**What and for whom**

A radio-controlled working model, 1:14, of a short-tail tracked excavator with a two-piece boom and a dozer blade. Adult hobbyists order it singly for model building sites. It must dig, not just stand in a cabinet. It is a premium model: looks and repairability come before cost. We expect 10 a year.

**Size and look**
- At most 180 mm over the tracks and 210 mm to the cab roof
- Tail within 120 mm of the slewing axis
- At most 2.6 kg with battery
- The arm's rams look to scale: no thicker than 9 mm

**Work**
- Reach 500 mm from the slewing axis, dig 250 mm deep
- Carry 150 g in the bucket at full reach on level ground without tipping
- Boom swings 50° each way; blade moves 25 mm above and below ground
- Upper body turns without end, one turn within 10 s
- Each arm movement, end to end, within 20 s; arm and upper body hold still without power
- Drive at 50 mm/s, turn on the spot, climb a 20° ramp
- 45 minutes a charge at 8 W average

**Must fit**
- The customers' two-cell 7.4 V, 2.2 Ah pack, 80 × 35 × 25 mm, XT30 plug
- A ten-channel 2.4 GHz receiver, 26 × 16 × 8 mm
- A controlled two-wire outlet on the arm for powered attachments

**Surroundings and safety**
- Dry sand and fine gravel, indoors or in summer sun; no rain
- Lost signal, or one switch, stops every movement
- The owner can change a worn drive with hand tools

**Maker**

A small 3D-printing and light-machining workshop. One person builds each machine. The budget covers one special forming tool at most.

The designer's answer:

## What full reach asks of the arm

I set the links at 154, 143 and 144 mm, with the teeth 74.5 mm beyond the last pivot. The boom foot is 66 mm ahead of the slewing axis and 102 mm up. With the joints opened as far as their rams allow, the teeth are 499 mm from the foot, so reach is 565 mm.

The bucket load is 0.15 × 9.81 = 1.47 N. I estimate the arm at 260 g, centred 260 mm from the foot. The foot must carry 1.47 × 0.50 + 2.55 × 0.26 = 1.40 N m.

A bucket 48 mm wide inside would hold 13 cm² × 48 mm = 62 cm³ struck, or roughly 100 g of dry sand, a third short of the load. Mine is 72 mm wide inside: 13 cm² × 72 mm = 94 cm³, or about 150 g, to be weighed.

## A ram inside 9 mm

| Choice | Taken | Rejected, and why |
|---|---|---|
| Arm drive | Motor and screw inside an 8 mm barrel | Hydraulics: a 5.6 mm bore with a 4.4 mm rod leaves 9.4 mm² to pull on, so 56 N needs 6 MPa, plus valves, pump and tank. Servos: a standard one is 20 mm thick; the lower boom is 18 mm inside |
| Supply below the slew | Slip ring | A looped cable limits the turning |
| Track | One-piece rubber belt | Printed links: at 6 mm pitch, 74 links and pins a side, with sand in each joint |

A 6 mm gearmotor gives 14 mN m at 500 rpm. One newton on a greased M3 screw takes about 0.25 mN m, thrust bearings included, so the ram gives 14 / 0.25 = 56 N. It travels 500 × 0.5 / 60 = 4.2 mm/s. Thread friction of about 0.12 exceeds the lead's slope of 0.06, so the screw holds without a brake.

The screw's head sits between two thrust bearings and two disc springs. These pass the force to the barrel; a floating hexagon coupling passes only torque from the motor. The controller limits each ram to 25 mN m, or 100 N, at 0.2 A. Without a limit a stalled ram would push 54 / 0.25 = 216 N, which can crush a finger between the links. Each ram's driver therefore also cuts off in its own hardware at 0.22 A, or about 110 N, whatever the controller does. That is just high enough for the controller still to notice a stroke's end. The drivers scatter, so I match each one's sense resistor on the bench, with the ram stalled.

| Axis | Needs, N m | Has at its shortest lever, N m |
|---|---|---|
| Lower boom | 1.40 | 56 N × 26 mm = 1.46, lowered; raised, see below |
| Upper boom | 0.97, counting the whole arm's weight | 2 × 56 N × 10.4 mm = 1.16 |
| Dipper | 0.59 | 56 N × 12.3 mm = 0.69 |
| Bucket | 0.11 | 56 N × 5.4 mm = 0.30 |
| Boom swing, ground tilted 10° | 0.25 | 56 N × 11.8 mm = 0.66 |
| Slew, ground tilted 10° | 0.29 | 1.1 |
| Blade | under 0.1 to lift it | 56 N × 16.5 mm = 0.92 |
| Each track, turning on the spot | 0.11 | 0.25 |

Fully raised, the lower boom's lever falls to 21 mm, which gives 1.17 N m. The bucket then reaches at most 0.36 m from the foot and needs about 0.9. The upper boom opens on a short lever, so it gets two rams, one each side.

## Keeping the tracks on the ground

The machine tips most easily sideways, about the middle of a track, 64 mm from the axis. With the arm out to the side, load and arm tip it with 1.47 × 0.501 + 2.55 × 0.262 = 1.40 N m. The rest of the machine, without ballast and taken as centred on the axis, holds 15 N × 0.064 = 0.96 N m, which isn't enough. Three steel plates in the tail weigh 520 g and sit 80 mm behind the axis. They add 5.1 N × 0.144 = 0.73 N m, for a margin of 1.2. The battery lies on top of them. The counterweight's outer radius is 107.5 mm.

## Turning without end

A 50 × 65 × 7 mm ball bearing carries the upper body. A 20-tooth pinion walks round an 80-tooth ring fixed to the chassis. The 30 rpm worm gearmotor thus turns the body at 7.5 rpm, and its worm is the brake. The slip ring's six ways feed both track motors and the blade. A printed guard shuts the gears in.

## Tracks in sand

Turning on the spot sizes the drive. With friction of 0.7 and 2.6 kg, scrubbing takes 0.7 × 25.5 × 0.162 / 4 = 0.72 N m, or 5.6 N a track. The gearmotor gives 0.25 N m on a 19.25 mm pitch radius, so 13 N. It reaches into the sprocket. A thin bearing round its holder takes the belt's pull, so the motor's shaft carries little but torque.

A spring presses the idler forward with 4.1 N/mm × 9 mm = 37 N. Rated reverse pull puts 26 N on it. With all 2.5 mm of take-up used, 27 N remain.

## Ten a year: materials and processes

| Pieces | Material and process | What it asks of the shape |
|---|---|---|
| Frames, deck, body, wheels, blade, bucket | PETG, printed; bearing seats milled, pivots reamed | Flat bed faces, stock at seats |
| Both booms, dipper | PETG, printed as halves on the split face | Layers run along the link; dowels and glue join them |
| Tracks | Natural rubber moulded round aramid cords | The one special tool; its core must collapse |
| Barrels, rods, glands | 6061-T6, turned, the rods just sawn from tube; hard-anodised | Round stock, straight bores |
| Caps, rod eyes, slew hub | 6061-T6, turned | Few chuckings |
| Rod nuts | Phosphor bronze, turned | Runs on steel |
| Track springs; ram couplings | Stainless 304 wire, coiled; steel C45 hexagon bar, broached | Coupling bore with a flat for the motor's shaft |
| Bushes, pinion, sprocket hubs, bearing nuts, clevis and link pins | Brass C360, turned; pinion hobbed | Sizes from bar |
| Pivot pins, axles | Stainless 303, turned; fold axles 420 | Knurls grip the plastic |
| Ballast; bearing clamp | S235; stainless 304, both laser-cut | Flat plates |
| Control board | FR4, four layers | Fits under the hoods and grille |

PETG withstands a hot day better than PLA, which softens near 60 °C. Motors, bearings, lead screws, slip ring, battery, receiver and fasteners are bought.

## Leads and control

Six twin drivers feed the motors and the attachment outlet. Bucket and attachment leads run inside both booms, which they enter through side windows. The dipper ram's leads arch over the boom joint and join them in the lower boom. The attachment plug hangs beside the upper half of the dipper, about 80 mm from the bucket's pivot; lower down the bucket would catch it, as its teeth sweep a radius of 75 mm. The fold and lift leads loop past the post. A 4 A fuse and the main switch lie in the battery's plus lead.

## Build and repair

Track units, rams and glued links are built first. The blade and track units go on the centre frame, then the slew bearing, the deck, ballast, board and cab. The arm is pinned on next; the battery and the hoods come last. Magnets hold both hoods.

To change a ram's drive, the owner unplugs its leads, frees its base, unscrews the cap and takes out cap and motor as one piece. The belt comes off with the idler pushed back. The track and blade motors unplug at the centre frame. For the slew motor, the hoods, battery, tray, grille, board, cab and counterweight come off, and the deck is unscrewed from the slew hub; then the gear guard and the pinion come off below it, which frees the motor's screws.

## Against the brief

| Target | Verdict |
|---|---|
| 180 mm wide, 210 mm to roof | Met: 160 and about 182 |
| Tail 120 mm | Met: 107.5 |
| 2.6 kg | 2.3 kg estimated; to be weighed |
| Rams 9 mm | Met: 8 |
| Reach 500, depth 250 mm | Met: 565 and about 280; full depth needs the blade lowered |
| 150 g without tipping | Balance met by calculation, with the estimated masses; lift open, with only 4% in hand: need and lever have to be worked out pose by pose, and the lever lengthened if it falls short; both to be tested. A struck bucket of dry sand holds about 150 g by calculation, to be weighed |
| Boom swing 50°, blade ±25 mm | Met: 61° each way; 31 up, 38 down |
| Turn in 10 s, strokes in 20 s | Met: 8 s; longest stroke 59 / 4.2 = 14 s |
| Holds without power | Met by thread and worm; creep under vibration to be tested |
| 50 mm/s, turn on the spot | Met: 62; 13 N a track against 5.6 |
| 20° ramp | Pull met: 26 N against 8.7; grip to be tested |
| 45 minutes | Met: 7.4 V × 2.2 Ah / 8 W = 2 h |
| Battery, receiver, outlet | Met: tray 81 × 35.6 mm inside; 27 mm free under the board for the receiver; the outlet has its own driver bridge |
| Stop on lost signal or switch | Failsafe to be tested; the switch cuts all drives |
| Sand | Open: wipers, bearing seals and track scrapers are still missing, see below; then to be tested |
| Summer sun | Not shown: PETG softens near 80 °C; how hot the dark hoods and the battery get has to be worked out and measured |
| Drive change by hand | Met: motor with its cap, or the whole ram if its nut is worn, since gland and rod eye are bonded; track and slew motors are held by screws |
| Cost | Not costed |

These weak spots stay open, each with the change it needs before release:

- A heap adds about 45 g of sand. At full reach the lower boom then needs 1.40 + 0.44 × 0.50 = 1.62 N m, more than the 1.46 its ram gives when lowered, and the tipping margin falls to 1.04. A heaped bucket must be carried closer in until the lift gets a longer lever and the tail more ballast.
- The rams have no seals, and the slew bearing only its shields. Each gland needs a wiper, and the bearing rubber seals.
- There are no end switches. If the controller's current limit fails, a stalled ram keeps pushing with the 110 N that its driver allows, which still pinches a finger hard. The board needs a watchdog that then cuts the drivers' supply.
- At peak track torque in reverse the idler sees 62 N and backs onto its stop; the belt may skip. The track driver has to be limited in reverse to 27 N / 2 × 19.25 mm = 0.26 N m, which suits a worn belt too.
- The gear guard passes 1.5 mm above the tracks, so a stone carried on top can jam the slew. The track frames need scrapers that clear the belt's top first.

design.py (build123d, millimetres) builds the pieces and their assembly, and ends with product, the parts list, where each made piece names the folder of its shop programs. Its other words: bodies: what moves as one, the first standing still; joins: how the copies of a body hold; joints: a tree, each at 0 in the pose drawn; stops: copies that meet at the end of a range; loops: pins that close a linkage; couples: gears, screws, belts and cables; springs: their two ends; cables: drawn only; order: each copy with the way it comes from, and how far; show: about six seconds of the product at work; digs: goes into the ground; yearly: how many are made in a year; spec: the ratings, loads, sizes and flows of such a product; drives: what moves each axis; tools: tool points with their payload; tolerances: datums, sizes and fits that matter, by piece. Part 1 of 4:

FILE: design.py
"""Radio-controlled printed model of a short-tail tracked excavator with a two-piece boom.

x points forward, y to the machine's left; the origin is on the floor under the slew axis.
"""
import functools
from math import acos, atan2, cos, degrees, dist, hypot, pi, radians, sin, sqrt, tan

from build123d import *


# ---- fits and fasteners ----
PIN = 3                                   # all pivots but the kingpin
PIN_SEAT = 2.97                           # reamed, grips a pin
PIN_CHAMFER, KNURL_L = 0.3, 2.5           # a straight knurl locks each pin and bush in the plastic
PIN_FREE = 3.2                            # a printed wheel or link that runs on a pin
SIDE_PLAY = 0.3
BUSH_D, BUSH_L, BUSH_BORE, BUSH_PRESS = 5, 6.5, 3.03, 0.05
DOWEL_D, DOWEL_L, DOWEL_SEAT, DOWEL_HOLE = 2, 8, 2.03, 5.5    # between the halves of a link
M3_CLEAR, INSERT_D, INSERT_L, INSERT_HOLE = 3.4, 4, 4, 6.5
TAP_PILOT, SMALL_PILOT, SMALL_CLEAR = 2.3, 1.7, 2.5           # for tapping screws 2.9 and 2.2
HEAD_SINK_D, HEAD_SINK, COUNTERSINK_D = 6.4, 2, 6.72          # the countersink is that of ISO 10642
MAGNET_D, MAGNET_H = 6, 3
WALL, SEAM = 2, 0.3
LEAD, POWER_LEAD = 1.4, 1.6               # outside of the red and black leads
PLUG_W, PLUG_T, PLUG_L = 5.6, 3.6, 11     # each half of a JST RCY connector
XT30_PITCH = 5                            # the battery's plug

# ---- tracks ----
TRACK_Y, TRACK_W = 64, 32
SPROCKET_X, IDLER_X, WHEEL_R = -80, 82, 18
BELT, LUG, HORN = 2.5, 2, 2.5
WHEEL_Z = WHEEL_R + BELT + LUG
BELT_HOLES, SPROCKET_TEETH, BELT_HOLE_L, BELT_HOLE_W = 74, 20, 3.2, 4.4
CORD_W, CORD_T = 6, 0.3                   # a band of cords on each side of the drive holes
RIM_W, HUB_W, SPROCKET_FACE = 5, 12, 15
ROLLER_XS, ROLLER_D = (-45, -15, 15, 45), 14
ROLLER_Z = BELT + LUG + ROLLER_D / 2
CARRIER_XS, CARRIER_D, CARRIER_Z = (-20, 28), 11, 38
AXLE_L, AXLE_GRIP = 18, 3                 # a lower roller's axle stands out on the inner side, to be pulled
FRAME_TAIL, FRAME_END, FRAME_HALF, FRAME_BOTTOM, FRAME_TOP = -62, 57, 10, 8, 32
TAB_XS, TAB_SCREW_Y, TAB_SINK = (-30, 0, 30), 43, 3.2
STEM, STEM_Z, STEM_END, STOP_PIN_X = 8, 24.8, 38, 46
RECOIL, TAKE_UP = 3, 2.5                  # the idler gives way to a stone, and follows the belt as it wears
# 4.1 N/mm: 37 N as fitted, 27 N with all take-up used. In reverse the rated pull of 13 N puts 26 N on the idler.
SPRING_D, SPRING_WIRE, SPRING_COILS, SPRING_FREE, SPRING_FITTED = 8, 1.2, 14, 37, 28
HOLDER_BACK, HOLDER_FACE, HOLDER_D, HOLDER_END, LOCK_SCREW_X = -16, -6.5, 24, -50, 14    # the frame's arm to the final drive
TRACK_MOTOR_W, TRACK_MOTOR_H, TRACK_MOTOR_L, TRACK_MOTOR_FACE = 12, 10, 29, 6
SPROCKET_BEARING = (20, 27, 4)            # 6704
TRACK_SHAFT, TRACK_SHAFT_L, TRACK_SHAFT_FLAT, BEARING_PRESS = 3, 9, 1, 0.07
SPROCKET_HUB_AF, SPROCKET_HUB_L, SPROCKET_HUB_AT, SPROCKET_SET_Z = 10, 5.8, 8, 3

# ---- centre frame and slew ----
CHASSIS_END, CHASSIS_HALF, CHASSIS_BOTTOM, CHASSIS_TOP, CHASSIS_FLOOR = 42, 46, 17.5, 43, 2
SLEW_BEARING, SLEW_BEARING_Z, SLEW_SEAT = (50, 65, 7), 41, 65.01      # 6810
MODULE, RING_TEETH, PINION_TEETH, BACKLASH = 1, 80, 20, 0.22
PINION_ANGLE = 35 * 360 / RING_TEETH      # left of the tail, to leave room for the swing cylinder
GEAR_BOTTOM, GEAR_TOP, RING_PCD, RING_LOBE = 51, 56.5, 88, 3.2
GUARD_BOTTOM, GUARD_FLOOR, GUARD_BORE, GUARD_PINION_D, GUARD_PCD, GUARD_EAR_D, GUARD_GRIP = 49.5, 1.2, 82.8, 23.6, 93, 7.6, 2.5
RING_BOTTOM = CHASSIS_TOP + 0.1           # the ring gear is drawn down on the bearing, not on the frame
RING_RELIEF = 0.15                        # off its tips and roots, for the scatter of the centres
HUB_D, HUB_BORE, HUB_PILOT, HUB_PILOT_H, HUB_PCD, CLAMP_T = 54, 26, 32, 1.5, 38, 3.04
HUB_TAP, HUB_DRILL, HUB_SEAT = 8, 10, 50.01                   # seat of bearing 6810, k5
SLIP_D, SLIP_L, SLIP_FLANGE, SLIP_FLANGE_T, SLIP_PCD = 22, 19, 44.5, 2.4, 35                  # flanged capsule
SLIP_ROTOR_D, SLIP_ROTOR_L, SLIP_HOLE, SLIP_WASHER_T = 7.8, 9, 5.5, 0.8
SLIP_Z = SLEW_BEARING_Z - CLAMP_T - SLIP_FLANGE_T             # it hangs under the bearing clamp, rotor down
CLAMP_BORE, SLIP_PLUG_HOLE = SLIP_D + SEAM, 16                # the hole passes a six-way JST PH plug
DOG_Z, DOG_T, DOG_W, DOG_REACH = 27, 4, 4, 16                 # holds the rotor still
SLEW_MOTOR_HOLES = [(x, y) for x in (-9, 9) for y in (9, -24)]        # 33 x 18 of a 370 worm gearmotor
SLEW_MOTOR_D, SLEW_MOTOR_Z, SLEW_MOTOR_END = 24.4, 12.6, -62
GEARBOX_HALF, GEARBOX_LEFT, GEARBOX_RIGHT, GEARBOX_H = 16, 15, -31, 21.5
SLEW_SHAFT, SLEW_SHAFT_L, SLEW_SHAFT_FLAT, PINION_HUB_D, PINION_HUB_H = 6, 13, 2.5, 15, 5

# ---- upper body ----
DECK_Z, DECK_T = 57, 5
DECK_TOP = DECK_Z + DECK_T
# Rows of the tail: height, half width, tail radius, corner radius.
HOOD_ROWS = ((57, 74, 103.5, 28), (68, 74, 103.5, 28), (79, 74, 103.5, 28), (90, 74, 103.5, 28), (100, 73.8, 103.3, 28),
             (108, 73.2, 102.6, 28), (114, 72, 101.2, 27), (119, 69.5, 98.5, 25), (122.5, 65.5, 94, 22), (124, 60, 87, 19))
WEIGHT_ROWS = ((54, 75.5, 100, 29), (58, 76.7, 104, 29), (64, 77.3, 106.2, 29), (71, 77.5, 107.3, 29), (78, 77.5, 107.5, 29),
               (84, 77.2, 107.2, 29), (88, 76.4, 106.2, 29), (90.5, 74.8, 104.3, 29))
WEIGHT_ROOM = (72, 99, 26)
HOOD_BOTTOM, HOOD_TOP, BODY_HALF, HOOD_FRONT = 69.6, HOOD_ROWS[-1][0], HOOD_ROWS[0][1], -36
WAIST = [(-115, 90), (-66, 90, 32), (-37, 70, 10), (-29, 52)]         # where hood and counterweight meet, seen from the side
# Rows of the right side: x, half width, top, shoulder radius.
SIDE_ROWS = [(HOOD_FRONT, 74, 123, 13), (-23, 74, 122, 13.5), (-10, 74, 120.5, 14.5), (4, 74, 118, 15.5), (17, 74, 115, 16),
             (28, 74, 110.5, 16), (37, 73.3, 104.5, 16), (43, 71.5, 97, 15), (46.5, 68, 89, 13), (48, 63, 81, 10)]
SIDE_INNER = -27.5
SIDE_SEAM = [(-27, 130), (-27, 117, 9), (8, 97, 120), (42, 85, 40), (55, 84)]      # between side panel and right hood
REAR_MAGNETS, SIDE_MAGNETS = [(-72, 62), (-72, -62)], [(-16, -35, 112), (36, -58, 92)]
WEIGHT_SCREWS = [(-91, -12), (-60, 66), (-66, -64)]
PANEL_SCREWS, GRILLE_SCREWS = [(-16, -67), (36, -62)], [(-4, 111.5), (14, 108.5)]
EXHAUST_AT, EXHAUST_D, EXHAUST_SINK = (-63, 21.5), 8, 0.8
GRILLE_LEFT, GRILLE_SLOTS, GRILLE_PITCH, GRILLE_GRIP = 0, 7, 3, 2
GRILLE_SIDE = [(-29, 104), (-26, 127.5, 2), (19, 123, 16), (39.8, 95.6), (39.8, 94), (37, 94), (28, 104)]
CAB_RIGHT, CAB_REAR, CAB_FRONT, CAB_WALL = 4, -54, 50, 2.6
CAB_SIDE = [(CAB_REAR, DECK_TOP), (CAB_REAR, 126, 150), (-45, 180, 15), (-6, 182.5, 250), (33, 179.5, 14), (46, 133, 160), (CAB_FRONT, 92, 100),
            (CAB_FRONT, DECK_TOP)]
CAB_LEFT = [(73.5, DECK_TOP), (73.5, 102), (67, 186)]         # the door side leans in
CAB_SCREWS = [(45, 13), (45, 43), (-48.5, 43)]
FLOOR_T, SEAT_Y, SEAT_Z, SEAT_BOX_FRONT = 3, 38, 91, 2
SWITCH_Z, SWITCH_HOLE_X = 78, -25
STICK_X, STICK_Y, CONSOLE_H, MONITOR_AT, STALK_D, SEAT_PEGS = 8, 24, 11, (35, 17), 5, (-8, -28)
BALLAST_T, BALLAST_PLATES, BALLAST_FRONT, BALLAST_R, BALLAST_HALF = 7.94, 3, -67, 98, 56
BALLAST_SCREWS, BALLAST_HOLE = [(-76, 46), (-76, -46)], 6
TRAY_Z, TRAY_T = DECK_TOP + BALLAST_PLATES * BALLAST_T, 2
BATTERY, BATTERY_X = (35, 80, 25), -73.5
BOARD_X, BOARD_Y, BOARD_Z, BOARD_T = (-50, 24), (-66, -4), 89, 1.6
BOARD_CORNER, BOARD_HOLE_D = 2, 2.7
BOARD_HOLES = [(-26.5, -9), (-22, -61), (19, -61), (19, -9)]
BOARD_REST = (-30, -30.5)                 # a post under the board bears the push on the battery's plug
STRAP_W, STRAP_T = 12, 1
RECEIVER, RECEIVER_AT = (26, 16, 8), (2, -61)
BRACKET_SCREWS = [(19, -9), (34.5, -8), (19, -20), (34, -19)]
# Sockets on the board: x, y, and the way in which their pins run
SOCKETS = {"dipper": (11.5, -8, 0), "attachment": (4, -8, 0), "bucket": (-3.5, -8, 0), "slip ring": (-15, -8, 0), "switch": (-42, -9.2, 0),
           "left fold": (20, -17, 90), "right fold": (20, -24.5, 90), "lift": (20, -32, 90), "battery": (-45, -30.5, 270),
           "slew": (-41, -62, 0), "swing": (-10, -62, 0), "receiver": (7, -62, 0)}

# ---- cylinders: sizes along the axis count from the base pin ----
BARREL_D, BARREL_BORE, MOTOR_BORE, ROD_D, ROD_BORE, EYE_D = 8, 5.6, 6.1, 4.4, 3.2, 8
BARREL_START, MOTOR_START, MOTOR_D, MOTOR_L, MOTOR_GAP = 3.5, 7, 6, 19, 0.3
MOTOR_SHAFT, MOTOR_SHAFT_L, MOTOR_SHAFT_FLAT, MOTOR_FLAT_START = 1.5, 3.8, 0.5, 1
BARREL_THREAD, BARREL_PITCH, BARREL_TAP = 6.5, 0.5, 26        # takes the bearing nut and the cap
CAP_RELIEF_D, CAP_RELIEF, CAP_POCKET_D, CAP_POCKET = 5.8, 1.1, 4.4, 3           # the pocket takes terminals and capacitor
CAP_HOLE_D, CAP_HOLE_ANGLE, CAP_HOLE_AT, CAP_HOLE_Y = 1.6, 32, 5.5, 1           # a way for each lead
THRUST_BORE, THRUST_D, THRUST_L, THRUST_RING = 3, 6, 2.8, 0.9                   # bearing F3-6M
DISC_BORE, DISC_T, DISC_FITTED = 3.2, 0.3, 0.42               # 0.45 high when free, so the pair is preloaded with 35 N
SCREW_D, SCREW_HEAD_H, SCREW_KEY, LEAD_PITCH = 3, 3, 2.5, 0.5                   # the lead screw is a socket screw
BEARING_NUT_L, BEARING_NUT_KEY, COUPLING_L, COUPLING_PLAY = 2, 3, 5.6, 0.05
NUT_D, NUT_L, NUT_THREAD, GLAND_L, GLAND_FLANGE, GLAND_BORE, GLAND_SPIGOT = 5.4, 5.5, 3, 3, 1, 4.5, 5.5
GLANDS = {"Gland": 0, "Long gland": 13, "Blade gland": 6.5}   # what each takes off the stroke
EYE_NECK, EYE_SPIGOT, EYE_SPIGOT_D, EYE_BORE = 3.6, 4.5, 3.1, 3.03
BEARING_NUT_AT, COUPLING_AT = MOTOR_START + MOTOR_L + MOTOR_GAP, MOTOR_START + MOTOR_L + MOTOR_FLAT_START
SCREW_AT = BEARING_NUT_AT + BEARING_NUT_L + THRUST_L + DISC_FITTED + SCREW_HEAD_H      # under its head
BARREL_STEP = SCREW_AT + DISC_FITTED + THRUST_L
DEAD_LENGTH = 51                                              # closed length less the stroke
STROKES = {"Short": 21, "Medium": 44, "Lift": 52, "Dipper": 59}
SCREW_LENGTHS = {"Short": 25, "Medium": 50, "Lift": 60, "Dipper": 65}
CLEVIS_SLOT, CLEVIS_W, LINK_PIN_D, LINK_PIN_GRIP = 8.6, 15, 2.9, 26
PIN_D, PIN_HEAD_D, PIN_HEAD_H, PIN_END = 2.95, 4.5, 1.2, 1.6
CLIP_GROOVE, CLIP_SLOT, CLIP_PLAY, CLIP_T, CLIP_D = 1.9, 0.6, 0.15, 0.5, 4.5      # for a clip to DIN 6799

# ---- blade ----
BLADE_PIVOT, BLADE_RAISED, BLADE_HALF, BLADE_ARM_Y = (48, 22), 13, 76, 30.5
BLADE_EYE, BLADE_LUG = (77, 1.5), 4.5
BLADE_CYLINDER_BASE = (48.7, 42)          # as high as lets the tail pass over the raised blade's cylinder
BLADE_SECTION = [(83, 14, 5), (93.5, 14), (94.5, 11), (86.5, -3, 26), (94, -20.5), (93, -22), (83, -14, 3)]
BLADE_END, BLADE_END_T = [(82.2, 14.8, 3), (94.2, 14.8), (95.2, 11), (87.2, -3, 26), (94.8, -20.5), (93.4, -22.4), (82.2, -19, 2)], 2.5
BLADE_ARM = [(-1, 5.4), (40, 14, 10), (60, 7, 14), (86, 13), (86, -13), (40, 0, 30), (1, -5.4)]

# ---- arm: u runs along each link from its first pin, v stands square to it ----
POST_X, ARM_Y, KINGPIN_D, KINGPIN_L = 57, -13, 5, 32
KINGPIN_SEAT, KING_BUSH_BORE, KING_BUSH_D = 4.97, 5.03, 7
POST_BOTTOM, POST_TOP, POST_R, BRACKET_TOP = 59, 97, 8, 89
TONGUE_BOTTOM = POST_BOTTOM + CLEVIS_W + SIDE_PLAY
SWING_Z, SWING_CYLINDER_BASE = POST_BOTTOM + CLEVIS_W / 2, (-54, -52)
SWING_LEVER, SWING_LEVER_ANGLE, SWING_LEVER_ROOT, SWING_LEVER_TIP = 25, -77, 14, 9
FOOT, LIFT_BASE = (9, 102), (25, 71)                          # on the post
LOWER_L, LOWER_ANGLE, LOWER_HALF, FOOT_HALF = 154, 56.5, 11, 13.5
LIFT_EYE, FOLD_BASE, LOWER_DOWELS = (125, -31), (65, -2), [(40, 4), (136, -6)]
LOWER_SIDE = [(0, 6.5), (38, 11.5, 80), (62, 12, 120), (134, 9), (140, 12, 5), (146, 11), (155, 8), (155, -8), (146, -7.5, 12), (136, -15, 20),
              (130, -31), (122, -35), (116, -16, 4), (73, -11), (0, -6.5)]
UPPER_L, UPPER_ANGLE, UPPER_HALF, NOSE_HALF = 143, -9.5, 7.5, 10
FOLD_EYE, DIPPER_BASE, UPPER_DOWELS = (36, -15), (11.5, 20.5), [(54, -14), (106, -6)]
UPPER_SIDE = [(-7.5, 5.5), (7.5, 23.5), (16, 22.5), (22, 8, 7), (110, 6), (143, 6), (143, -7), (118, -10), (54, -25, 14), (11, -11), (-3, -8.7)]
FOLD_Y, FOLD_AXLE_L, FOLD_THREAD = 16.5, 52, 6
PIN_LENGTHS = {"Axle": AXLE_L, "Roller axle": AXLE_L + AXLE_GRIP, "Blade pin": 16, "Cylinder pin": CLEVIS_W, "Foot pin": 26, "Boom pin": 22, "Arm pin": 20}
DIPPER_L, DIPPER_ANGLE, DIPPER_HALF = 144, -68.5, 6.5
DIPPER_EYE, BUCKET_BASE, ROCKER_PIVOT, DIPPER_DOWELS = (-35, 16), (22, 24.5), (128, 0), [(-10, 10), (108, 2)]
DIPPER_SIDE = [(-37, 11.7), (-3, -5.5, 8), (11, -6.5), (103, -6.5), (144, -5.5), (144, 5.5), (120, 8.5), (98, 10.5), (57, 14), (30, 16.5, 4),
               (26.5, 25.5), (21.5, 29.3), (-3, 23), (-34.5, 20.8)]
ROCKER_L, ROCKER_ANGLE, ROCKER_T, BUCKET_EAR, EAR_HALF = 33, 36, 2.6, (18, 8), 10
BUCKET_HALF, BUCKET_TEETH, TOOTH_PITCH, TOOTH_TIP = 38, 5, 18.2, (21, -71.5)
BUCKET_SIDE = [(8, 1, 2.5), (43, -5, 11), (49, -28, 18), (23, -64), (20, -62), (16, -40, 60)]
BUCKET_ROOF = 4                           # the plate that carries the ears is thicker than the shell, on the inside
DIPPER_LEAD_EYE, PLUG_AT = (8, 15), (333, -28, 164)       # the plug hangs clear of the bucket's sweep

UP, DOWN = (Align.CENTER, Align.CENTER, Align.MIN), (Align.CENTER, Align.CENTER, Align.MAX)
CUT, KEEP = Mode.SUBTRACT, Mode.INTERSECT
RIGHT = (0, -1, 0)


# ---- the pose ----
def turned(point, angle, origin=(0, 0)):
    a = radians(angle)
    return origin[0] + point[0] * cos(a) - point[1] * sin(a), origin[1] + point[0] * sin(a) + point[1] * cos(a)


def bearing_of(a, b):
    return degrees(atan2(b[1] - a[1], b[0] - a[0]))


def circle_of(count, diameter, start=0):
    return [turned((diameter / 2, 0), start + 360 * k / count) for k in range(count)]


PINION_AT = turned((MODULE * (RING_TEETH + PINION_TEETH) / 2, 0), PINION_ANGLE)
RING_SCREWS, GUARD_SCREWS = circle_of(4, RING_PCD, 45), circle_of(3, GUARD_PCD, 60)       # no lobe of the ring points at a track
CLAMP_SCREWS, SLIP_SCREWS = circle_of(6, HUB_PCD, 30), circle_of(3, SLIP_PCD, 60)
SLEW_MOTOR_SCREWS = [turned(hole, 0, PINION_AT) for hole in SLEW_MOTOR_HOLES]
SWING_EYE = turned((SWING_LEVER, 0), SWING_LEVER_ANGLE)
BOOM_FOOT = (POST_X + FOOT[0], FOOT[1])
BOOM_JOINT = turned((LOWER_L, 0), LOWER_ANGLE, BOOM_FOOT)
DIPPER_PIVOT = turned((UPPER_L, 0), UPPER_ANGLE, BOOM_JOINT)
BUCKET_PIVOT = turned((DIPPER_L, 0), DIPPER_ANGLE, DIPPER_PIVOT)
ROCKER_AT = turned(ROCKER_PIVOT, DIPPER_ANGLE, DIPPER_PIVOT)
KNUCKLE = turned((ROCKER_L, 0), ROCKER_ANGLE, ROCKER_AT)
EAR_AT = turned(BUCKET_EAR, 0, BUCKET_PIVOT)
PUSH_LINK_L = dist(KNUCKLE, EAR_AT)


def on_arm(point, y=0):
    """A point (x, z) of the arm's side view, y to the left of its middle plane."""
    return point[0], ARM_Y + y, point[1]


def on_lower(u, v, y=0):
    return on_arm(turned((u, v), LOWER_ANGLE, BOOM_FOOT), y)


def on_upper(u, v, y=0):
    return on_arm(turned((u, v), UPPER_ANGLE, BOOM_JOINT), y)


def on_dipper(u, v, y=0):
    return on_arm(turned((u, v), DIPPER_ANGLE, DIPPER_PIVOT), y)


def on_blade(u, v, y=0):
    x, z = turned((u, v), BLADE_RAISED, BLADE_PIVOT)
    return x, y, z


def side_frame(point, angle=0):
    """Places a piece that is drawn in side view: its z points to the machine's right."""
    return Location(Plane(point, x_dir=(cos(radians(angle)), 0, sin(radians(angle))), z_dir=RIGHT))


def along(point, axis, x_dir=None):
    return Location(Plane(point, x_dir=x_dir, z_dir=axis))


class Ram:
    """One electric cylinder: its size, its two pins, the bodies that they are in, and the side on which its leads leave."""

    def __init__(self, name, size, base, eye, on, pushes, axis=RIGHT, leads=1, gland="Gland"):
        self.name, self.size, self.base, self.eye, self.on, self.pushes, self.axis = name, size, base, eye, on, pushes, axis
        self.way = (Vector(eye) - Vector(base)).normalized()
        self.frame = along(base, self.way, Vector(axis).cross(self.way) * leads)
        self.gland = gland
        self.closed = DEAD_LENGTH + STROKES[size]
        self.open = self.closed + STROKES[size] - GLANDS[gland]
        self.length = dist(base, eye)
        self.out = self.length - self.closed

    def at(self, s, x=0, y=0):
        return self.frame * Location((x, y, s))

    def point(self, s, x=0, y=0):
        return tuple(self.at(s, x, y).position)

    def swing(self, pivot):
        """The angles through which the stroke turns the pushed link about its pivot."""
        flat = lambda p: Vector(p) - Vector(pivot) - Vector(self.axis) * (Vector(p) - Vector(pivot)).dot(Vector(self.axis))
        a, b = flat(self.base), flat(self.eye)
        corner = lambda c: degrees(acos((a.length ** 2 + b.length ** 2 - c ** 2) / (2 * a.length * b.length)))
        sense = 1 if a.cross(b).dot(Vector(self.axis)) > 0 else -1
        return sorted(round(sense * (corner(c) - corner(self.length)), 2) for c in (self.closed, self.open))

    def lever(self, pivot):
        return abs((Vector(self.eye) - Vector(pivot)).cross(self.way).dot(Vector(self.axis)))


RAMS = [
    Ram("blade", "Short", (BLADE_CYLINDER_BASE[0], 0, BLADE_CYLINDER_BASE[1]), on_blade(*BLADE_EYE), "undercarriage", "blade", leads=-1,
        gland="Blade gland"),
    Ram("swing", "Medium", (*SWING_CYLINDER_BASE, SWING_Z), (*turned(SWING_EYE, 0, (POST_X, ARM_Y)), SWING_Z), "upper body", "post",
        axis=(0, 0, 1), leads=-1),
    Ram("lift", "Lift", on_arm((POST_X + LIFT_BASE[0], LIFT_BASE[1])), on_lower(*LIFT_EYE), "post", "lower boom", leads=-1),
    Ram("right fold", "Medium", on_lower(*FOLD_BASE, -FOLD_Y), on_upper(*FOLD_EYE, -FOLD_Y), "lower boom", "upper boom", gland="Long gland"),
    Ram("left fold", "Medium", on_lower(*FOLD_BASE, FOLD_Y), on_upper(*FOLD_EYE, FOLD_Y), "lower boom", "upper boom", gland="Long gland"),
    Ram("dipper", "Dipper", on_upper(*DIPPER_BASE), on_dipper(*DIPPER_EYE), "upper boom", "dipper"),
    Ram("bucket", "Medium", on_dipper(*BUCKET_BASE), on_arm(KNUCKLE), "dipper", "rocker"),
]
RAM = {ram.name: ram for ram in RAMS}


# ---- features ----
def outline(points):
    """A flat shape through (x, y) corners; a third number rounds that corner."""
    with BuildSketch() as shape:
        Polygon(*[p[:2] for p in points], align=None)
        for x, y, *radius in points:
            if radius:
                fillet(shape.vertices().sort_by_distance((x, y, 0))[0], radius[0])
    return shape.sketch


def plate(points, z0, z1, mode=Mode.ADD):
    extrude(Plane.XY.offset(z0) * outline(points), z1 - z0, dir=(0, 0, 1), mode=mode)


def cheek(points, y0, y1, mode=Mode.ADD):
    """An (x, z) outline from y0 to y1."""
    extrude(Plane.XZ.offset(-y0) * outline(points), y1 - y0, dir=(0, 1, 0), mode=mode)


def beam(points, x0, x1, mode=Mode.ADD):
    """A (y, z) outline from x0 to x1."""
    extrude(Plane.YZ.offset(x0) * outline(points), x1 - x0, dir=(1, 0, 0), mode=mode)


def block(x0, x1, y0, y1, z0, z1, mode=Mode.ADD):
    with Locations(((x0 + x1) / 2, (y0 + y1) / 2, (z0 + z1) / 2)):
        Box(abs(x1 - x0), abs(y1 - y0), abs(z1 - z0), mode=mode)


def posts(points, d, z0, z1, mode=Mode.ADD):
    """Upright bosses or holes."""
    with Locations(*[(x, y, min(z0, z1)) for x, y in points]):
        Cylinder(d / 2, abs(z1 - z0), align=UP, mode=mode)


def countersunk(points, z0, z1):
    """Holes for M3 screws that go in from below."""
    posts(points, M3_CLEAR, z0, z1, CUT)
    with Locations(*[(x, y, z0) for x, y in points]):
        Cone(COUNTERSINK_D / 2, 0, COUNTERSINK_D / 2, align=UP, mode=CUT)


def across(points, d, y0, y1, mode=Mode.ADD):
    """Bosses or holes along y at (x, z)."""
    with Locations(*[along((x, min(y0, y1), z), (0, 1, 0)) for x, z in points]):
        Cylinder(d / 2, abs(y1 - y0), align=UP, mode=mode)


def turned_part(profile):
    """A solid of revolution about z from (radius, z) corners."""
    with BuildPart() as part:
        revolve(Plane.XZ * outline(profile), Axis.Z)
    return part.part


def hexagon(across_flats, rotation=30):
    """With a flat on +x, unless it is turned otherwise."""
    with BuildSketch() as shape:
        RegularPolygon(across_flats / 2, 6, major_radius=False, rotation=rotation)
    return shape.sketch


def gear_outline(teeth, relief=0):
    """Involute spur teeth, 20 degrees, with one tooth on +x."""
    pitch = MODULE * teeth / 2
    base, root, tip = pitch * cos(radians(20)), pitch - 1.25 * MODULE - relief, pitch + MODULE - relief
    involute = lambda r: tan(acos(base / r)) - acos(base / r)
    half = lambda r: degrees((pi * MODULE / 2 - BACKLASH) / (2 * pitch) + involute(pitch) - involute(max(r, base)))
    start = max(root, base)
    spot = lambda r, side: turned((r, 0), side * half(r))
    with BuildSketch() as tooth:
        with BuildLine():
            for side in (-1, 1):
                ThreePointArc(spot(start, side), spot((start + tip) / 2, side), spot(tip, side))
            Line(spot(tip, -1), spot(tip, 1))
            Polyline(spot(start, 1), spot(root - 0.5, 1), spot(root - 0.5, -1), spot(start, -1))
        make_face()
    with BuildSketch() as shape:
        Circle(root)
        with PolarLocations(0, teeth):
            add(tooth.sketch)
    return shape.sketch


# ---- undercarriage ----
BELT_WHEELS = [((SPROCKET_X, WHEEL_Z), WHEEL_R), ((IDLER_X, WHEEL_Z), WHEEL_R), *[((x, CARRIER_Z), CARRIER_D / 2) for x in CARRIER_XS[::-1]]]


def belt_wraps():
    """For each wheel: its centre and radius, and the angles at which the belt meets and leaves it."""
    leave = []
    for (a, ra), (b, rb) in zip(BELT_WHEELS, BELT_WHEELS[1:] + BELT_WHEELS[:1]):
        leave.append(bearing_of(a, b) - degrees(acos((ra - rb) / dist(a, b))))
    return [(c, r, leave[k - 1], leave[k - 1] + (leave[k] - leave[k - 1]) % 360) for k, (c, r) in enumerate(BELT_WHEELS)]


def belt_loop(height):
    """What the belt encloses, at a height above its running face."""
    wraps = belt_wraps()
    with BuildSketch() as shape:
        with BuildLine():
            for (c, r, a0, a1), (c2, r2, b0, _) in zip(wraps, wraps[1:] + wraps[:1]):
                ThreePointArc(*[turned((r + height, 0), a, c) for a in (a0, (a0 + a1) / 2, a1)])
                Line(turned((r + height, 0), a1, c), turned((r2 + height, 0), b0, c2))
        make_face()
    return shape.sketch


def belt_spots(shift=0):
    """A place on the belt's middle line for each pitch, with x outward; the first is behind the sprocket."""
    wraps, runs = belt_wraps(), []
    for (c, r, a0, a1), (c2, r2, b0, _) in zip(wraps, wraps[1:] + wraps[:1]):
        r, r2 = r + BELT / 2, r2 + BELT / 2
        runs.append((radians(a1 - a0) * r, lambda s, c=c, r=r, a=a0: (turned((r, 0), a + degrees(s / r), c), a + degrees(s / r))))
        runs.append((dist(turned((r, 0), a1, c), turned((r2, 0), b0, c2)), lambda s, c=c, r=r, a=a1: (turned((r, s), a, c), a)))
    total, spots = sum(length for length, _ in runs), []
    first = radians((180 - wraps[0][2]) % 360) * (WHEEL_R + BELT / 2)
    for k in range(BELT_HOLES):
        s = (first + (k + shift) * total / BELT_HOLES) % total
        for length, spot in runs:
            if s <= length:
                point, angle = spot(s)
                spots.append(Location((*point, 0), (0, 0, angle)))
                break
            s -= length
    return spots


@functools.cache
def make_track_cord():
    with BuildPart() as cord:
        extrude(belt_loop((BELT + CORD_T) / 2), CORD_W)
        extrude(belt_loop((BELT - CORD_T) / 2), CORD_W, mode=CUT)
    return cord.part


CORD_PLACES = [Pos(0, 0, BELT_HOLE_W / 2), Pos(0, 0, -BELT_HOLE_W / 2 - CORD_W)]


def make_track():
    """Hard rubber, 80 Shore A, on cords that keep its pitch under the spring's tension."""
    half = TRACK_W / 2
    with BuildPart() as lug:
        beam([(-2.6, 2.6), (2.2, 2.6), (3.4, 6), (0.6, half), (-3.4, half), (-1, 6)], 0, BELT + LUG)
    with BuildPart() as track:
        extrude(belt_loop(BELT), half, both=True)
        add([spot * (Rot(0, 0, 0) if k % 2 else Rot(180, 0, 0)) * lug.part for k, spot in enumerate(belt_spots(0.5))])
        extrude(belt_loop(BELT + LUG), half, both=True, mode=KEEP)
        extrude(belt_loop(0), half, both=True, mode=CUT)
        with BuildSketch(Plane.XY.offset(RIM_W / 2 + 0.5), Plane.XY.offset(-RIM_W / 2 - 2.9)):    # guide horns
            with Locations(*belt_spots(0.5)):
                Polygon((0, -1.4), (0, 1.4), (-BELT / 2 - HORN, 0.8), (-BELT / 2 - HORN, -0.8), align=None)
        extrude(amount=2.4)
        with Locations(*belt_spots()):
            Box(BELT + 1, BELT_HOLE_L, BELT_HOLE_W, mode=CUT)
        add([place * make_track_cord() for place in CORD_PLACES], mode=CUT)
    return track.part


@functools.cache
def make_left_track_frame():
    inner, wheel_room, sprocket = -FRAME_HALF, HUB_W / 2 + SIDE_PLAY, [(SPROCKET_X, WHEEL_Z)]
    bore, _, width = SPROCKET_BEARING
    nose = TRACK_MOTOR_FACE + 1.5
    with BuildPart() as frame:
        beam([(inner, FRAME_BOTTOM), (FRAME_HALF, FRAME_BOTTOM), (FRAME_HALF, 28), (5, FRAME_TOP), (inner, FRAME_TOP)], FRAME_TAIL, FRAME_END)
        across(sprocket, 2 * (WHEEL_R + BELT + 1), inner, FRAME_HALF, CUT)
        cheek([(SPROCKET_X, WHEEL_Z - HOLDER_D / 2), (FRAME_TAIL, FRAME_BOTTOM), (HOLDER_END, FRAME_BOTTOM), (HOLDER_END, FRAME_TOP),
               (FRAME_TAIL, FRAME_TOP), (SPROCKET_X, WHEEL_Z + HOLDER_D / 2)], HOLDER_BACK, HOLDER_FACE)
        across(sprocket, HOLDER_D, HOLDER_BACK, HOLDER_FACE)
        across(sprocket, bore + 2.4, HOLDER_FACE, -width / 2)
        across(sprocket, bore + BEARING_PRESS, -width / 2, nose)       # seat of bearing 6704
        chamfer(frame.edges().filter_by(GeomType.CIRCLE).filter_by(lambda e: e.arc_center.X < FRAME_TAIL and e.radius < bore).sort_by(Axis.Y)[-1], 0.5)
        w, h = TRACK_MOTOR_W / 2 + 0.15, TRACK_MOTOR_H / 2 + 0.15
        pocket = [(-w, -h), (w, -h), (w, h), (w - 2, h + 2), (2 - w, h + 2), (-w, h)]      # for a 12 mm micro gearmotor, with a roof that prints
        cheek([(SPROCKET_X + x, WHEEL_Z + z) for x, z in pocket], HOLDER_BACK, TRACK_MOTOR_FACE, CUT)
        across(sprocket, 4.6, 0, nose, CUT)
        across([(SPROCKET_X + LOCK_SCREW_X, WHEEL_Z)], SMALL_PILOT, HOLDER_BACK, inner, CUT)
        beam([(FRAME_HALF, 10.5), (FRAME_HALF + 1, 11.5), (FRAME_HALF + 1, 27.5), (FRAME_HALF, 27.5)], 13, 55)     # tensioner cover
        extrude(Plane.XZ.offset(-FRAME_HALF - 1) * outline([(14.5, 12.7, 2), (53.5, 12.7, 2), (53.5, 26.8, 2), (14.5, 26.8, 2)]), 0.5, taper=45,
                mode=CUT)                                               # inside its rim
        beam([(FRAME_HALF, 19), (FRAME_HALF + 4.5, 23.5), (FRAME_HALF + 4.5, 25), (FRAME_HALF, 25)], 9, 23)    # step
        for x in CARRIER_XS:
            for y in (wheel_room, -AXLE_L / 2):
                cheek([(x - 8, 28), (x + 8, 28), (x + 3.5, CARRIER_Z + 4, 3), (x - 3.5, CARRIER_Z + 4, 3)], y, y + AXLE_L / 2 - wheel_room)
            block(x - 6.5, x + 6.5, 0, wheel_room, 29, FRAME_TOP)
        for x in TAB_XS:
            plate([(x - 7, inner), (x - 7, inner - 16, 4), (x + 7, inner - 16, 4), (x + 7, inner)], FRAME_BOTTOM, CHASSIS_BOTTOM)
        screws = [(x, TAB_SCREW_Y - TRACK_Y) for x in TAB_XS]
        posts(screws, M3_CLEAR, FRAME_BOTTOM, CHASSIS_BOTTOM, CUT)
        posts(screws, HEAD_SINK_D, FRAME_BOTTOM, FRAME_BOTTOM + TAB_SINK, CUT)
        block(3 - FRAME_END, FRAME_END - 3, -wheel_room, wheel_room, FRAME_BOTTOM, ROLLER_Z + ROLLER_D / 2 + 0.5, CUT)
        room = STEM / 2 + SIDE_PLAY
        block(STEM_END - SPRING_FITTED, FRAME_END, -room, room, STEM_Z - room, STEM_Z + room, CUT)
        block(STOP_PIN_X - RECOIL - PIN, STOP_PIN_X + TAKE_UP + PIN / 2, inner, AXLE_L / 2 + SIDE_PLAY, STEM_Z - PIN / 2 - SIDE_PLAY,
              STEM_Z + PIN / 2 + SIDE_PLAY, CUT)     # slot of the stop pin
        block(STOP_PIN_X - RECOIL - PIN, STOP_PIN_X + PIN / 2, 0, FRAME_HALF + 1, STEM_Z - 1.8, STEM_Z, CUT)       # a punch reaches it through the cover
        across([(x, ROLLER_Z) for x in ROLLER_XS], PIN_SEAT, inner, inner + AXLE_L + 0.5, CUT)
        across([(x, CARRIER_Z) for x in CARRIER_XS], PIN_SEAT, inner, FRAME_HALF, CUT)
    return frame.part


def make_right_track_frame():
    with BuildPart() as frame:
        add(mirror(make_left_track_frame(), Plane.XZ, mode=Mode.PRIVATE))
    return frame.part


def wheel(diameter, hub):
    """Runs between the belt's horns; the hubs fill the frame's width."""
    r, w, h = diameter / 2, RIM_W / 2, HUB_W / 2
    return turned_part([(PIN_FREE / 2, -h), (hub / 2, -h), (hub / 2, -w), (r - 0.4, -w), (r, 0.4 - w), (r, w - 0.4), (r - 0.4, w), (hub / 2, w),
                        (hub / 2, h), (PIN_FREE / 2, h)])


def make_idler():
    return wheel(2 * WHEEL_R, 26)


def make_track_roller():
    return wheel(ROLLER_D, 8)


def make_carrier_roller():
    return wheel(CARRIER_D, 5.4)


def make_idler_fork():
    top, yoke, gap = STEM_Z + STEM / 2, FRAME_END + RECOIL, HUB_W / 2 + SIDE_PLAY
    with BuildPart() as fork:
        cheek([(yoke, 13), (IDLER_X + 7, 13, 3), (IDLER_X + 7, top, 1), (yoke, top)], -AXLE_L / 2, AXLE_L / 2)
        block(IDLER_X - WHEEL_R - 0.8, IDLER_X + 8, -gap, gap, 0, top, CUT)
        block(STEM_END, yoke, -STEM / 2, STEM / 2, top - STEM, top)
        across([(IDLER_X, WHEEL_Z), (STOP_PIN_X, STEM_Z)], PIN_SEAT, -FRAME_HALF, FRAME_HALF, CUT)
    return fork.part


def make_track_spring():
    r = SPRING_D / 2
    return turned_part([(r - SPRING_WIRE, 0), (r, 0), (r, SPRING_FITTED), (r - SPRING_WIRE, SPRING_FITTED)])


def make_motor_lock():
    w, h, end = TRACK_MOTOR_W / 2 + 0.2, TRACK_MOTOR_H / 2 + 0.2, TRACK_MOTOR_FACE - TRACK_MOTOR_L
    with BuildPart() as lock:
        plate([(-w - 1.6, -h - 1.6, 2), (w + 1.6, -h - 1.6, 2), (w + 1.6, h + 1.6, 2), (-w - 1.6, h + 1.6, 2)], end - 3.2, HOLDER_BACK)
        plate([(w, -4.5), (LOCK_SCREW_X + 3.5, -4, 3), (LOCK_SCREW_X + 3.5, 4, 3), (w, 4.5)], HOLDER_BACK - 2, HOLDER_BACK)
        block(-w, w, -h, h, end, HOLDER_BACK, CUT)
        block(-w, w + 2, -2.5, 2.5, end - 2, end + 0.5, CUT)           # way for the leads
        posts([(LOCK_SCREW_X, 0)], SMALL_CLEAR, HOLDER_BACK - 2, HOLDER_BACK, CUT)
    return lock.part


def make_sprocket():
    seat, width = SPROCKET_BEARING[1] - BEARING_PRESS, SPROCKET_BEARING[2]
    cup, face = WHEEL_R - HORN - 1, SPROCKET_FACE
    with BuildPart() as sprocket:
        revolve(Plane.XZ * outline([(seat / 2 + 0.3, -RIM_W / 2), (WHEEL_R, -RIM_W / 2), (WHEEL_R, RIM_W / 2), (cup, RIM_W / 2), (cup, face - 1.5),
                                    (cup - 1.5, face),
                                    (0, face), (0, SPROCKET_HUB_AT), (seat / 2 - 1.2, SPROCKET_HUB_AT), (seat / 2 - 1.2, width / 2),
                                    (seat / 2, width / 2), (seat / 2, 0.3 - RIM_W / 2)]), Axis.Z)      # seat of bearing 6704
        with BuildSketch():
            with PolarLocations(WHEEL_R, SPROCKET_TEETH):
                Polygon((-0.5, -1.2), (0.5, -1.15), (2.2, -0.55), (2.2, 0.55), (0.5, 1.15), (-0.5, 1.2), align=None)
        extrude(amount=1.8, both=True)
        extrude(Plane.XY.offset(SPROCKET_HUB_AT) * hexagon(SPROCKET_HUB_AF + 0.2), SPROCKET_HUB_L, mode=CUT)
        posts([(0, 0)], PIN_FREE, SPROCKET_HUB_AT, face, CUT)
        posts(circle_of(6, 19, 30), 2.4, face - 1, face, CUT)          # bolt circle of the final drive
        with Locations(along((0, 0, SPROCKET_HUB_AT + SPROCKET_SET_Z), (1, 0, 0))):
            Cylinder(M3_CLEAR / 2, cup, align=UP, mode=CUT)
    return sprocket.part


def make_sprocket_hub():
    with BuildPart() as hub:
        extrude(hexagon(SPROCKET_HUB_AF, 0), SPROCKET_HUB_L)
        posts([(0, 0)], TRACK_SHAFT, 0, SPROCKET_HUB_L, CUT)
        across([(0, SPROCKET_SET_Z)], 3, 0, SPROCKET_HUB_AF, CUT)
    return hub.part


# Where the plugs of the blade motor and of the track motors lie in the centre frame's walls, z pointing outward
LEAD_PLUG_FRAMES = [along((30.5, 0, 28.3), (cos(radians(CAP_HOLE_ANGLE)), 0, sin(radians(CAP_HOLE_ANGLE))), (0, 1, 0)),
                    *[along((-36, y, 24), (-1, 0, 0), (0, -1, 0)) for y in (13, -13)]]


def make_centre_frame():
    seat = SLEW_BEARING[1]
    floor, wing = CHASSIS_BOTTOM + CHASSIS_FLOOR, TRACK_Y - FRAME_HALF
    (px, pz), (qx, qz) = BLADE_PIVOT, BLADE_CYLINDER_BASE
    fork = BUSH_L / 2 + SIDE_PLAY
    with BuildPart() as frame:
        plate([(-CHASSIS_END, -CHASSIS_HALF, 10), (CHASSIS_END, -CHASSIS_HALF, 6), (CHASSIS_END, CHASSIS_HALF, 6), (-CHASSIS_END, CHASSIS_HALF, 10)],
              CHASSIS_BOTTOM, CHASSIS_TOP)
        beam([(-wing, CHASSIS_BOTTOM), (wing, CHASSIS_BOTTOM), (wing, FRAME_TOP - 2), (CHASSIS_HALF, FRAME_TOP + 3), (-CHASSIS_HALF, FRAME_TOP + 3),
              (-wing, FRAME_TOP - 2)], -36, 36)
        for y in (BLADE_ARM_Y, -BLADE_ARM_Y):
            cheek([(CHASSIS_END - 2, pz - 4.5), (px + 5, pz - 4.5, 4), (px + 5, pz + 4, 4), (CHASSIS_END - 2, pz + 12)], y - fork - BLADE_LUG,
                  y + fork + BLADE_LUG)
            block(CHASSIS_END, px + 6, y - fork, y + fork, 0, CHASSIS_TOP, CUT)
        cheek([(CHASSIS_END, qz - 15), (qx + 4.5, qz - 2.5, 4), (qx + 4.5, qz + 4.5, 4), (CHASSIS_END, qz + 4.5)], -CLEVIS_W / 2, CLEVIS_W / 2)
        block(CHASSIS_END, qx + 6, -CLEVIS_SLOT / 2, CLEVIS_SLOT / 2, 0, qz + 5, CUT)
        posts([(0, 0)], seat - 4, floor, CHASSIS_TOP, CUT)
        posts([(0, 0)], SLEW_SEAT, SLEW_BEARING_Z, CHASSIS_TOP, CUT)   # seat of bearing 6810
        chamfer(frame.edges().filter_by(GeomType.CIRCLE).filter_by(lambda e: abs(e.radius - SLEW_SEAT / 2) < 0.001).sort_by(Axis.Z)[-1], 0.4)
        for side in (1, -1):                                           # loose fork for the slip ring's dog
            block(side * (DOG_W / 2 + 0.5), side * (DOG_W / 2 + 4), DOG_REACH - 5, DOG_REACH + 1, floor, DOG_Z + DOG_T - 0.5)
        posts(RING_SCREWS, INSERT_D, CHASSIS_TOP - INSERT_HOLE, CHASSIS_TOP, CUT)
        posts([(x, y) for x in TAB_XS for y in (TAB_SCREW_Y, -TAB_SCREW_Y)], INSERT_D, CHASSIS_BOTTOM, CHASSIS_BOTTOM + INSERT_HOLE, CUT)
        across([BLADE_PIVOT], PIN_SEAT, -wing, wing, CUT)
        across([BLADE_CYLINDER_BASE], PIN_SEAT, -CLEVIS_W, CLEVIS_W, CUT)
        with Locations(*[place * Pos(0, SEAM, -PLUG_L - 1) for place in LEAD_PLUG_FRAMES]):
            Box(PLUG_W + 2 * SEAM, PLUG_T + 2 * SEAM, 3 * PLUG_L, align=UP, mode=CUT)
    return frame.part


def make_blade():
    eye_x, eye_z = BLADE_EYE
    back, inner = BLADE_SECTION[0][0], BLADE_HALF - BLADE_END_T
    with BuildPart() as blade:
        cheek(BLADE_SECTION, -inner, inner)
        cheek([(back - 1, 6.5), (back + 1.8, 4.5), (back + 1.8, -8), (back - 1, -10)], -inner, inner, CUT)    # between top and bottom beam
        for y in (inner, -BLADE_HALF):
            cheek(BLADE_END, y, y + BLADE_END_T)
        for y in (BLADE_ARM_Y, -BLADE_ARM_Y):
            cheek(BLADE_ARM, y - BUSH_L / 2, y + BUSH_L / 2)
            across([(0, 0)], 11, y - BUSH_L / 2, y + BUSH_L / 2)
        for y in (CLEVIS_SLOT / 2, -CLEVIS_W / 2):
            cheek([(back + 2.5, eye_z + 5), (eye_x - 4.5, eye_z + 4.5, 4), (eye_x - 4.5, eye_z - 3, 4), (back + 2.5, eye_z - 14)], y,
                  y + (CLEVIS_W - CLEVIS_SLOT) / 2)
        across([(0, 0)], BUSH_D, -BLADE_HALF, BLADE_HALF, CUT)
        across([BLADE_EYE], PIN, -CLEVIS_W / 2, BLADE_ARM_Y + BUSH_L / 2, CUT)       # reamed through the left arm
    return blade.part


def make_cylinder_guard():
    """Drawn in the blade cylinder's frame."""
    r = BARREL_D / 2 + 0.05
    with BuildPart() as guard:
        plate([(1, -6), (1, 6), (-r - 1, 6, 1.5), (-r - 1, -6, 1.5)], 24, 63)
        posts([(0, 0)], 2 * r, 0, 70, CUT)
        block(0, 2, -r, r, 0, 70, CUT)
    return guard.part


# ---- slew ----
def make_ring_gear():
    _, seat, width = SLEW_BEARING
    bottom, teeth = RING_BOTTOM, GEAR_BOTTOM - 0.5
    with BuildPart() as gear:
        posts([(0, 0)], MODULE * (RING_TEETH + 3), bottom, bottom + RING_LOBE)
        with BuildSketch(Plane.XY.offset(bottom)):
            with PolarLocations(RING_PCD / 2 - 3, len(RING_SCREWS), bearing_of((0, 0), RING_SCREWS[0])):
                SlotCenterToCenter(6, 7.2)
        extrude(amount=RING_LOBE)
        posts(RING_SCREWS, M3_CLEAR, bottom, GEAR_TOP, CUT)
        posts([(0, 0)], MODULE * (RING_TEETH + 2), bottom, teeth)      # plain where the guard closes on it
        extrude(Plane.XY.offset(teeth) * Rot(0, 0, 180 / RING_TEETH) * gear_outline(RING_TEETH, RING_RELIEF), GEAR_TOP - teeth)
        revolve(Plane.XZ * outline([(0, bottom), (seat / 2 + 0.5, bottom), (SLEW_SEAT / 2, bottom + 0.5), (SLEW_SEAT / 2, SLEW_BEARING_Z + width),      # seat of bearing 6810
                                    (seat / 2 - 2, SLEW_BEARING_Z + width), (seat / 2 - 2, GEAR_TOP), (0, GEAR_TOP)]), Axis.Z, mode=CUT)
    return gear.part


def make_gear_guard():
    """Hangs under the deck and shuts both slew gears in, against fingers and sand."""
    with BuildPart() as guard:
        posts([(0, 0)], GUARD_BORE + 2 * WALL, GUARD_BOTTOM, DECK_Z)
        posts([PINION_AT], GUARD_PINION_D + 2 * WALL, GUARD_BOTTOM, DECK_Z)
        posts(GUARD_SCREWS, GUARD_EAR_D, GUARD_BOTTOM, DECK_Z)
        posts([(0, 0)], GUARD_BORE, GUARD_BOTTOM, DECK_Z, CUT)
        posts([PINION_AT], GUARD_PINION_D, GUARD_BOTTOM + GUARD_FLOOR, DECK_Z, CUT)
        posts([PINION_AT], SLEW_SHAFT + 1, GUARD_BOTTOM, DECK_Z, CUT)
        posts(GUARD_SCREWS, SMALL_CLEAR, GUARD_BOTTOM, DECK_Z, CUT)
        posts(GUARD_SCREWS, 4.8, GUARD_BOTTOM, DECK_Z - GUARD_GRIP, CUT)
    return guard.part


def make_slip_ring_dog():
    with BuildPart() as dog:
        posts([(0, 0)], SLIP_ROTOR_D + 2 * WALL, 0, DOG_T)
        plate([(-DOG_W / 2, 0), (DOG_W / 2, 0), (DOG_W / 2, DOG_REACH), (-DOG_W / 2, DOG_REACH)], 0, DOG_T)
        chamfer(dog.edges().filter_by(Axis.Y).group_by(Axis.Z)[0], 0.8)
        posts([(0, 0)], SLIP_ROTOR_D + 0.2, 0, DOG_T, CUT)
    return dog.part


HUB_BOTTOM, HUB_SHOULDER = SLEW_BEARING_Z + SEAM, SLEW_BEARING_Z + SLEW_BEARING[2]
HUB_PROFILE = [(HUB_BORE / 2, HUB_BOTTOM), (HUB_SEAT / 2 - 0.5, HUB_BOTTOM), (HUB_SEAT / 2, HUB_BOTTOM + 0.5), (HUB_SEAT / 2, HUB_SHOULDER),
               (HUB_D / 2, HUB_SHOULDER), (HUB_D / 2, DECK_Z - 0.5), (HUB_D / 2 - 0.5, DECK_Z), (HUB_PILOT / 2, DECK_Z),
               (HUB_PILOT / 2, DECK_Z + HUB_PILOT_H - 0.5),
               (HUB_PILOT / 2 - 0.5, DECK_Z + HUB_PILOT_H), (HUB_BORE / 2, DECK_Z + HUB_PILOT_H)]


def make_slew_hub():
    with BuildPart() as hub:
        revolve(Plane.XZ * outline(HUB_PROFILE), Axis.Z)
        for start, face, way in ((0, DECK_Z, -1), (30, HUB_BOTTOM, 1)):
            posts(circle_of(6, HUB_PCD, start), 3, face, face + way * HUB_TAP, CUT)
            posts(circle_of(6, HUB_PCD, start), 2.5, face, face + way * HUB_DRILL, CUT)
    return hub.part


def make_bearing_clamp():
    """It also centres and carries the slip ring."""
    with BuildPart() as clamp:
        with BuildSketch():
            Circle(HUB_D / 2)
            Circle(CLAMP_BORE / 2, mode=CUT)
        extrude(amount=CLAMP_T)
        countersunk(CLAMP_SCREWS, 0, CLAMP_T)
        posts(SLIP_SCREWS, 3, 0, CLAMP_T, CUT)
    return clamp.part


PINION_FACE = GEAR_TOP - GEAR_BOTTOM
PINION_SET_Z = PINION_FACE + 2.2
PINION_FRAME = Pos(*PINION_AT, GEAR_BOTTOM) * Rot(0, 0, PINION_ANGLE + 360 / PINION_TEETH)      # its set screw looks to the tail


def make_slew_pinion():
    with BuildPart() as pinion:
        extrude(gear_outline(PINION_TEETH), PINION_FACE)
        posts([(0, 0)], PINION_HUB_D, PINION_FACE, PINION_FACE + PINION_HUB_H)
        posts([(0, 0)], SLEW_SHAFT, 0, PINION_FACE + PINION_HUB_H, CUT)
        with Locations(along((0, 0, PINION_SET_Z), (1, 0, 0))):
            Cylinder(1.5, PINION_HUB_D, align=UP, mode=CUT)
    return pinion.part

# ---- upper body ----
def tail_plan(half, tail, corner, front):
    """Straight sides, the tail's swing circle, and a radius between them."""
    x, y, k = -sqrt((tail - corner) ** 2 - (half - corner) ** 2), half - corner, tail / (tail - corner)
    with BuildSketch() as shape:
        with BuildLine():
            Polyline((x, half), (front, half), (front, -half), (x, -half))
            RadiusArc((x, -half), (x * k, -y * k), corner)
            ThreePointArc((x * k, -y * k), (-tail, 0), (x * k, y * k))
            RadiusArc((x * k, y * k), (x, half), corner)
        make_face()
    return shape.sketch


@functools.cache
def tail_skin(rows, inset=0, closed=True):
    """The tail's outer body, or the one that lies inset inside it."""
    sections = []
    for k, (z, half, tail, corner) in enumerate(rows):
        below, above = rows[max(k - 1, 0)], rows[min(k + 1, len(rows) - 1)]
        slope = atan2(below[2] - above[2], above[0] - below[0]) if closed else 0
        step, drop = inset * cos(slope), inset * (1 if closed and above is rows[k] else sin(slope))
        sections.append(Pos(0, 0, z - drop) * tail_plan(half - step, tail - step, corner - step, -20 + inset))
    with BuildPart() as skin:
        loft(sections)
    return skin.part


@functools.cache
def side_skin(inset=0):
    """The right side's outer body, or the one that lies inset inside it."""
    sections = []
    for k, (x, half, top, shoulder) in enumerate(SIDE_ROWS):
        behind, ahead = SIDE_ROWS[max(k - 1, 0)], SIDE_ROWS[min(k + 1, len(SIDE_ROWS) - 1)]
        slope = atan2(behind[2] - ahead[2], ahead[0] - behind[0])
        x -= inset * (1 if k in (0, len(SIDE_ROWS) - 1) else sin(slope))
        bottom, inner = DECK_Z - 3 - inset, SIDE_INNER + 3 + inset
        sections.append(Plane.YZ.offset(x) * outline([(inner, bottom), (inner, top - inset * cos(slope)),
                                                      (inset - half, top - inset * cos(slope), shoulder - inset), (inset - half, bottom)]))
    with BuildPart() as skin:
        loft(sections)
    return skin.part


def corner_recess(points, skin):
    """A recess in both rear corners: the outline, seen from the corner, as far in as the given skin."""
    with BuildPart() as recess:
        out = Vector(*turned((1, 0), 222), 0)
        extrude(Plane(out * 130, x_dir=Vector(0, 0, 1).cross(out), z_dir=out) * outline(points), 60, dir=-out)
        mirror(about=Plane.XZ)
        add(skin, mode=CUT)
    return recess.part


def swing_lever(grow=0):
    """The swing lever's outline, along x from the kingpin."""
    root, tip = SWING_LEVER_ROOT / 2 + grow, SWING_LEVER_TIP / 2 + grow
    return [(0, -root), (SWING_LEVER + tip, -tip, tip - 0.3), (SWING_LEVER + tip, tip, tip - 0.3), (0, root)]


def swing_room(z0, z1):
    """Cuts away what the swing lever would meet on its way to the rear."""
    kingpin, last = (POST_X, ARM_Y), SWING_LEVER_ANGLE + RAM["swing"].swing((POST_X, ARM_Y, SWING_Z))[0]
    plate([(*turned(p[:2], last, kingpin), *p[2:]) for p in swing_lever(1)], z0, z1, CUT)
    section = Plane((POST_X, ARM_Y, z0), x_dir=(*turned((1, 0), last), 0), z_dir=(*turned((0, -1), last), 0))
    reach = SWING_LEVER + SWING_LEVER_TIP / 2 + 1
    revolve(section * outline([(0, 0), (reach, 0), (reach, z1 - z0), (0, z1 - z0)]), Axis((POST_X, ARM_Y, 0), (0, 0, 1)), 90, mode=CUT)


def make_deck():
    half, tail, corner = (v - SEAM for v in WEIGHT_ROOM)
    left, front = CAB_LEFT[0][0], SIDE_ROWS[-1][0] - WALL - SEAM
    sx, sy = SWING_CYLINDER_BASE
    with BuildPart() as deck:
        extrude(Plane.XY.offset(DECK_Z) * tail_plan(half, tail, corner, 0), DECK_T)
        plate([(0, -half), (front, -half, 17), (front, -33), (38.5, -29), (38.5, -12), (46, CAB_RIGHT - 3), (CAB_FRONT, CAB_RIGHT),
               (CAB_FRONT, left, 3), (CAB_REAR, left), (CAB_REAR, 0)], DECK_Z, DECK_TOP)
        posts([(0, 0)], GUARD_BORE + 2 * WALL, DECK_Z, POST_BOTTOM - 0.5)             # roof of the gear guard
        swing_room(POST_BOTTOM - 0.5, DECK_TOP)
        posts([*BOARD_HOLES[:3], BOARD_REST], 6.5, DECK_TOP, BOARD_Z)
        posts(BOARD_HOLES[:3], SMALL_PILOT, BOARD_Z - 8, BOARD_Z, CUT)
        block(sx - 13, sx - 5, sy - 4, sy + 8, DECK_TOP, SWING_Z + CLEVIS_W / 2)                 # clevis of the swing cylinder
        plate([(sx - 6, sy - 4), (sx + 4.5, sy - 4.5, 4), (sx + 4.5, sy + 4.5, 4), (sx - 6, sy + 8)], SWING_Z + CLEVIS_SLOT / 2,
              SWING_Z + CLEVIS_W / 2)
        posts([(sx, sy)], PIN_SEAT, DECK_Z, BOARD_Z, CUT)
        posts([(0, 0)], HUB_PILOT + 0.2, DECK_Z, DECK_Z + HUB_PILOT_H + SEAM, CUT)
        posts([(0, 0)], SLIP_PLUG_HOLE, DECK_Z, DECK_TOP, CUT)
        posts([PINION_AT], PINION_HUB_D + 1, DECK_Z, DECK_TOP, CUT)
        with Locations(PINION_FRAME * Pos(tail / 2, 0, PINION_SET_Z + 1.7)):          # way for the key to the pinion's set screw
            Box(tail, M3_CLEAR, DECK_T, align=DOWN, mode=CUT)
        posts(GUARD_SCREWS, SMALL_PILOT, DECK_Z, DECK_TOP, CUT)
        posts(circle_of(6, HUB_PCD), M3_CLEAR, DECK_Z, DECK_TOP, CUT)
        posts(circle_of(6, HUB_PCD), HEAD_SINK_D, DECK_TOP - HEAD_SINK, DECK_TOP, CUT)
        from_below = SLEW_MOTOR_SCREWS + BRACKET_SCREWS + CAB_SCREWS + PANEL_SCREWS
        posts(from_below, M3_CLEAR, DECK_Z, DECK_TOP, CUT)
        posts(from_below, HEAD_SINK_D, DECK_Z, DECK_Z + HEAD_SINK, CUT)
        posts(WEIGHT_SCREWS, INSERT_D, DECK_Z, DECK_TOP, CUT)
        posts(BALLAST_SCREWS, M3_CLEAR, DECK_Z, DECK_TOP, CUT)
        posts(BALLAST_SCREWS, INSERT_D, DECK_Z, DECK_Z + INSERT_L, CUT)        # these inserts are pulled against a shoulder
    return deck.part
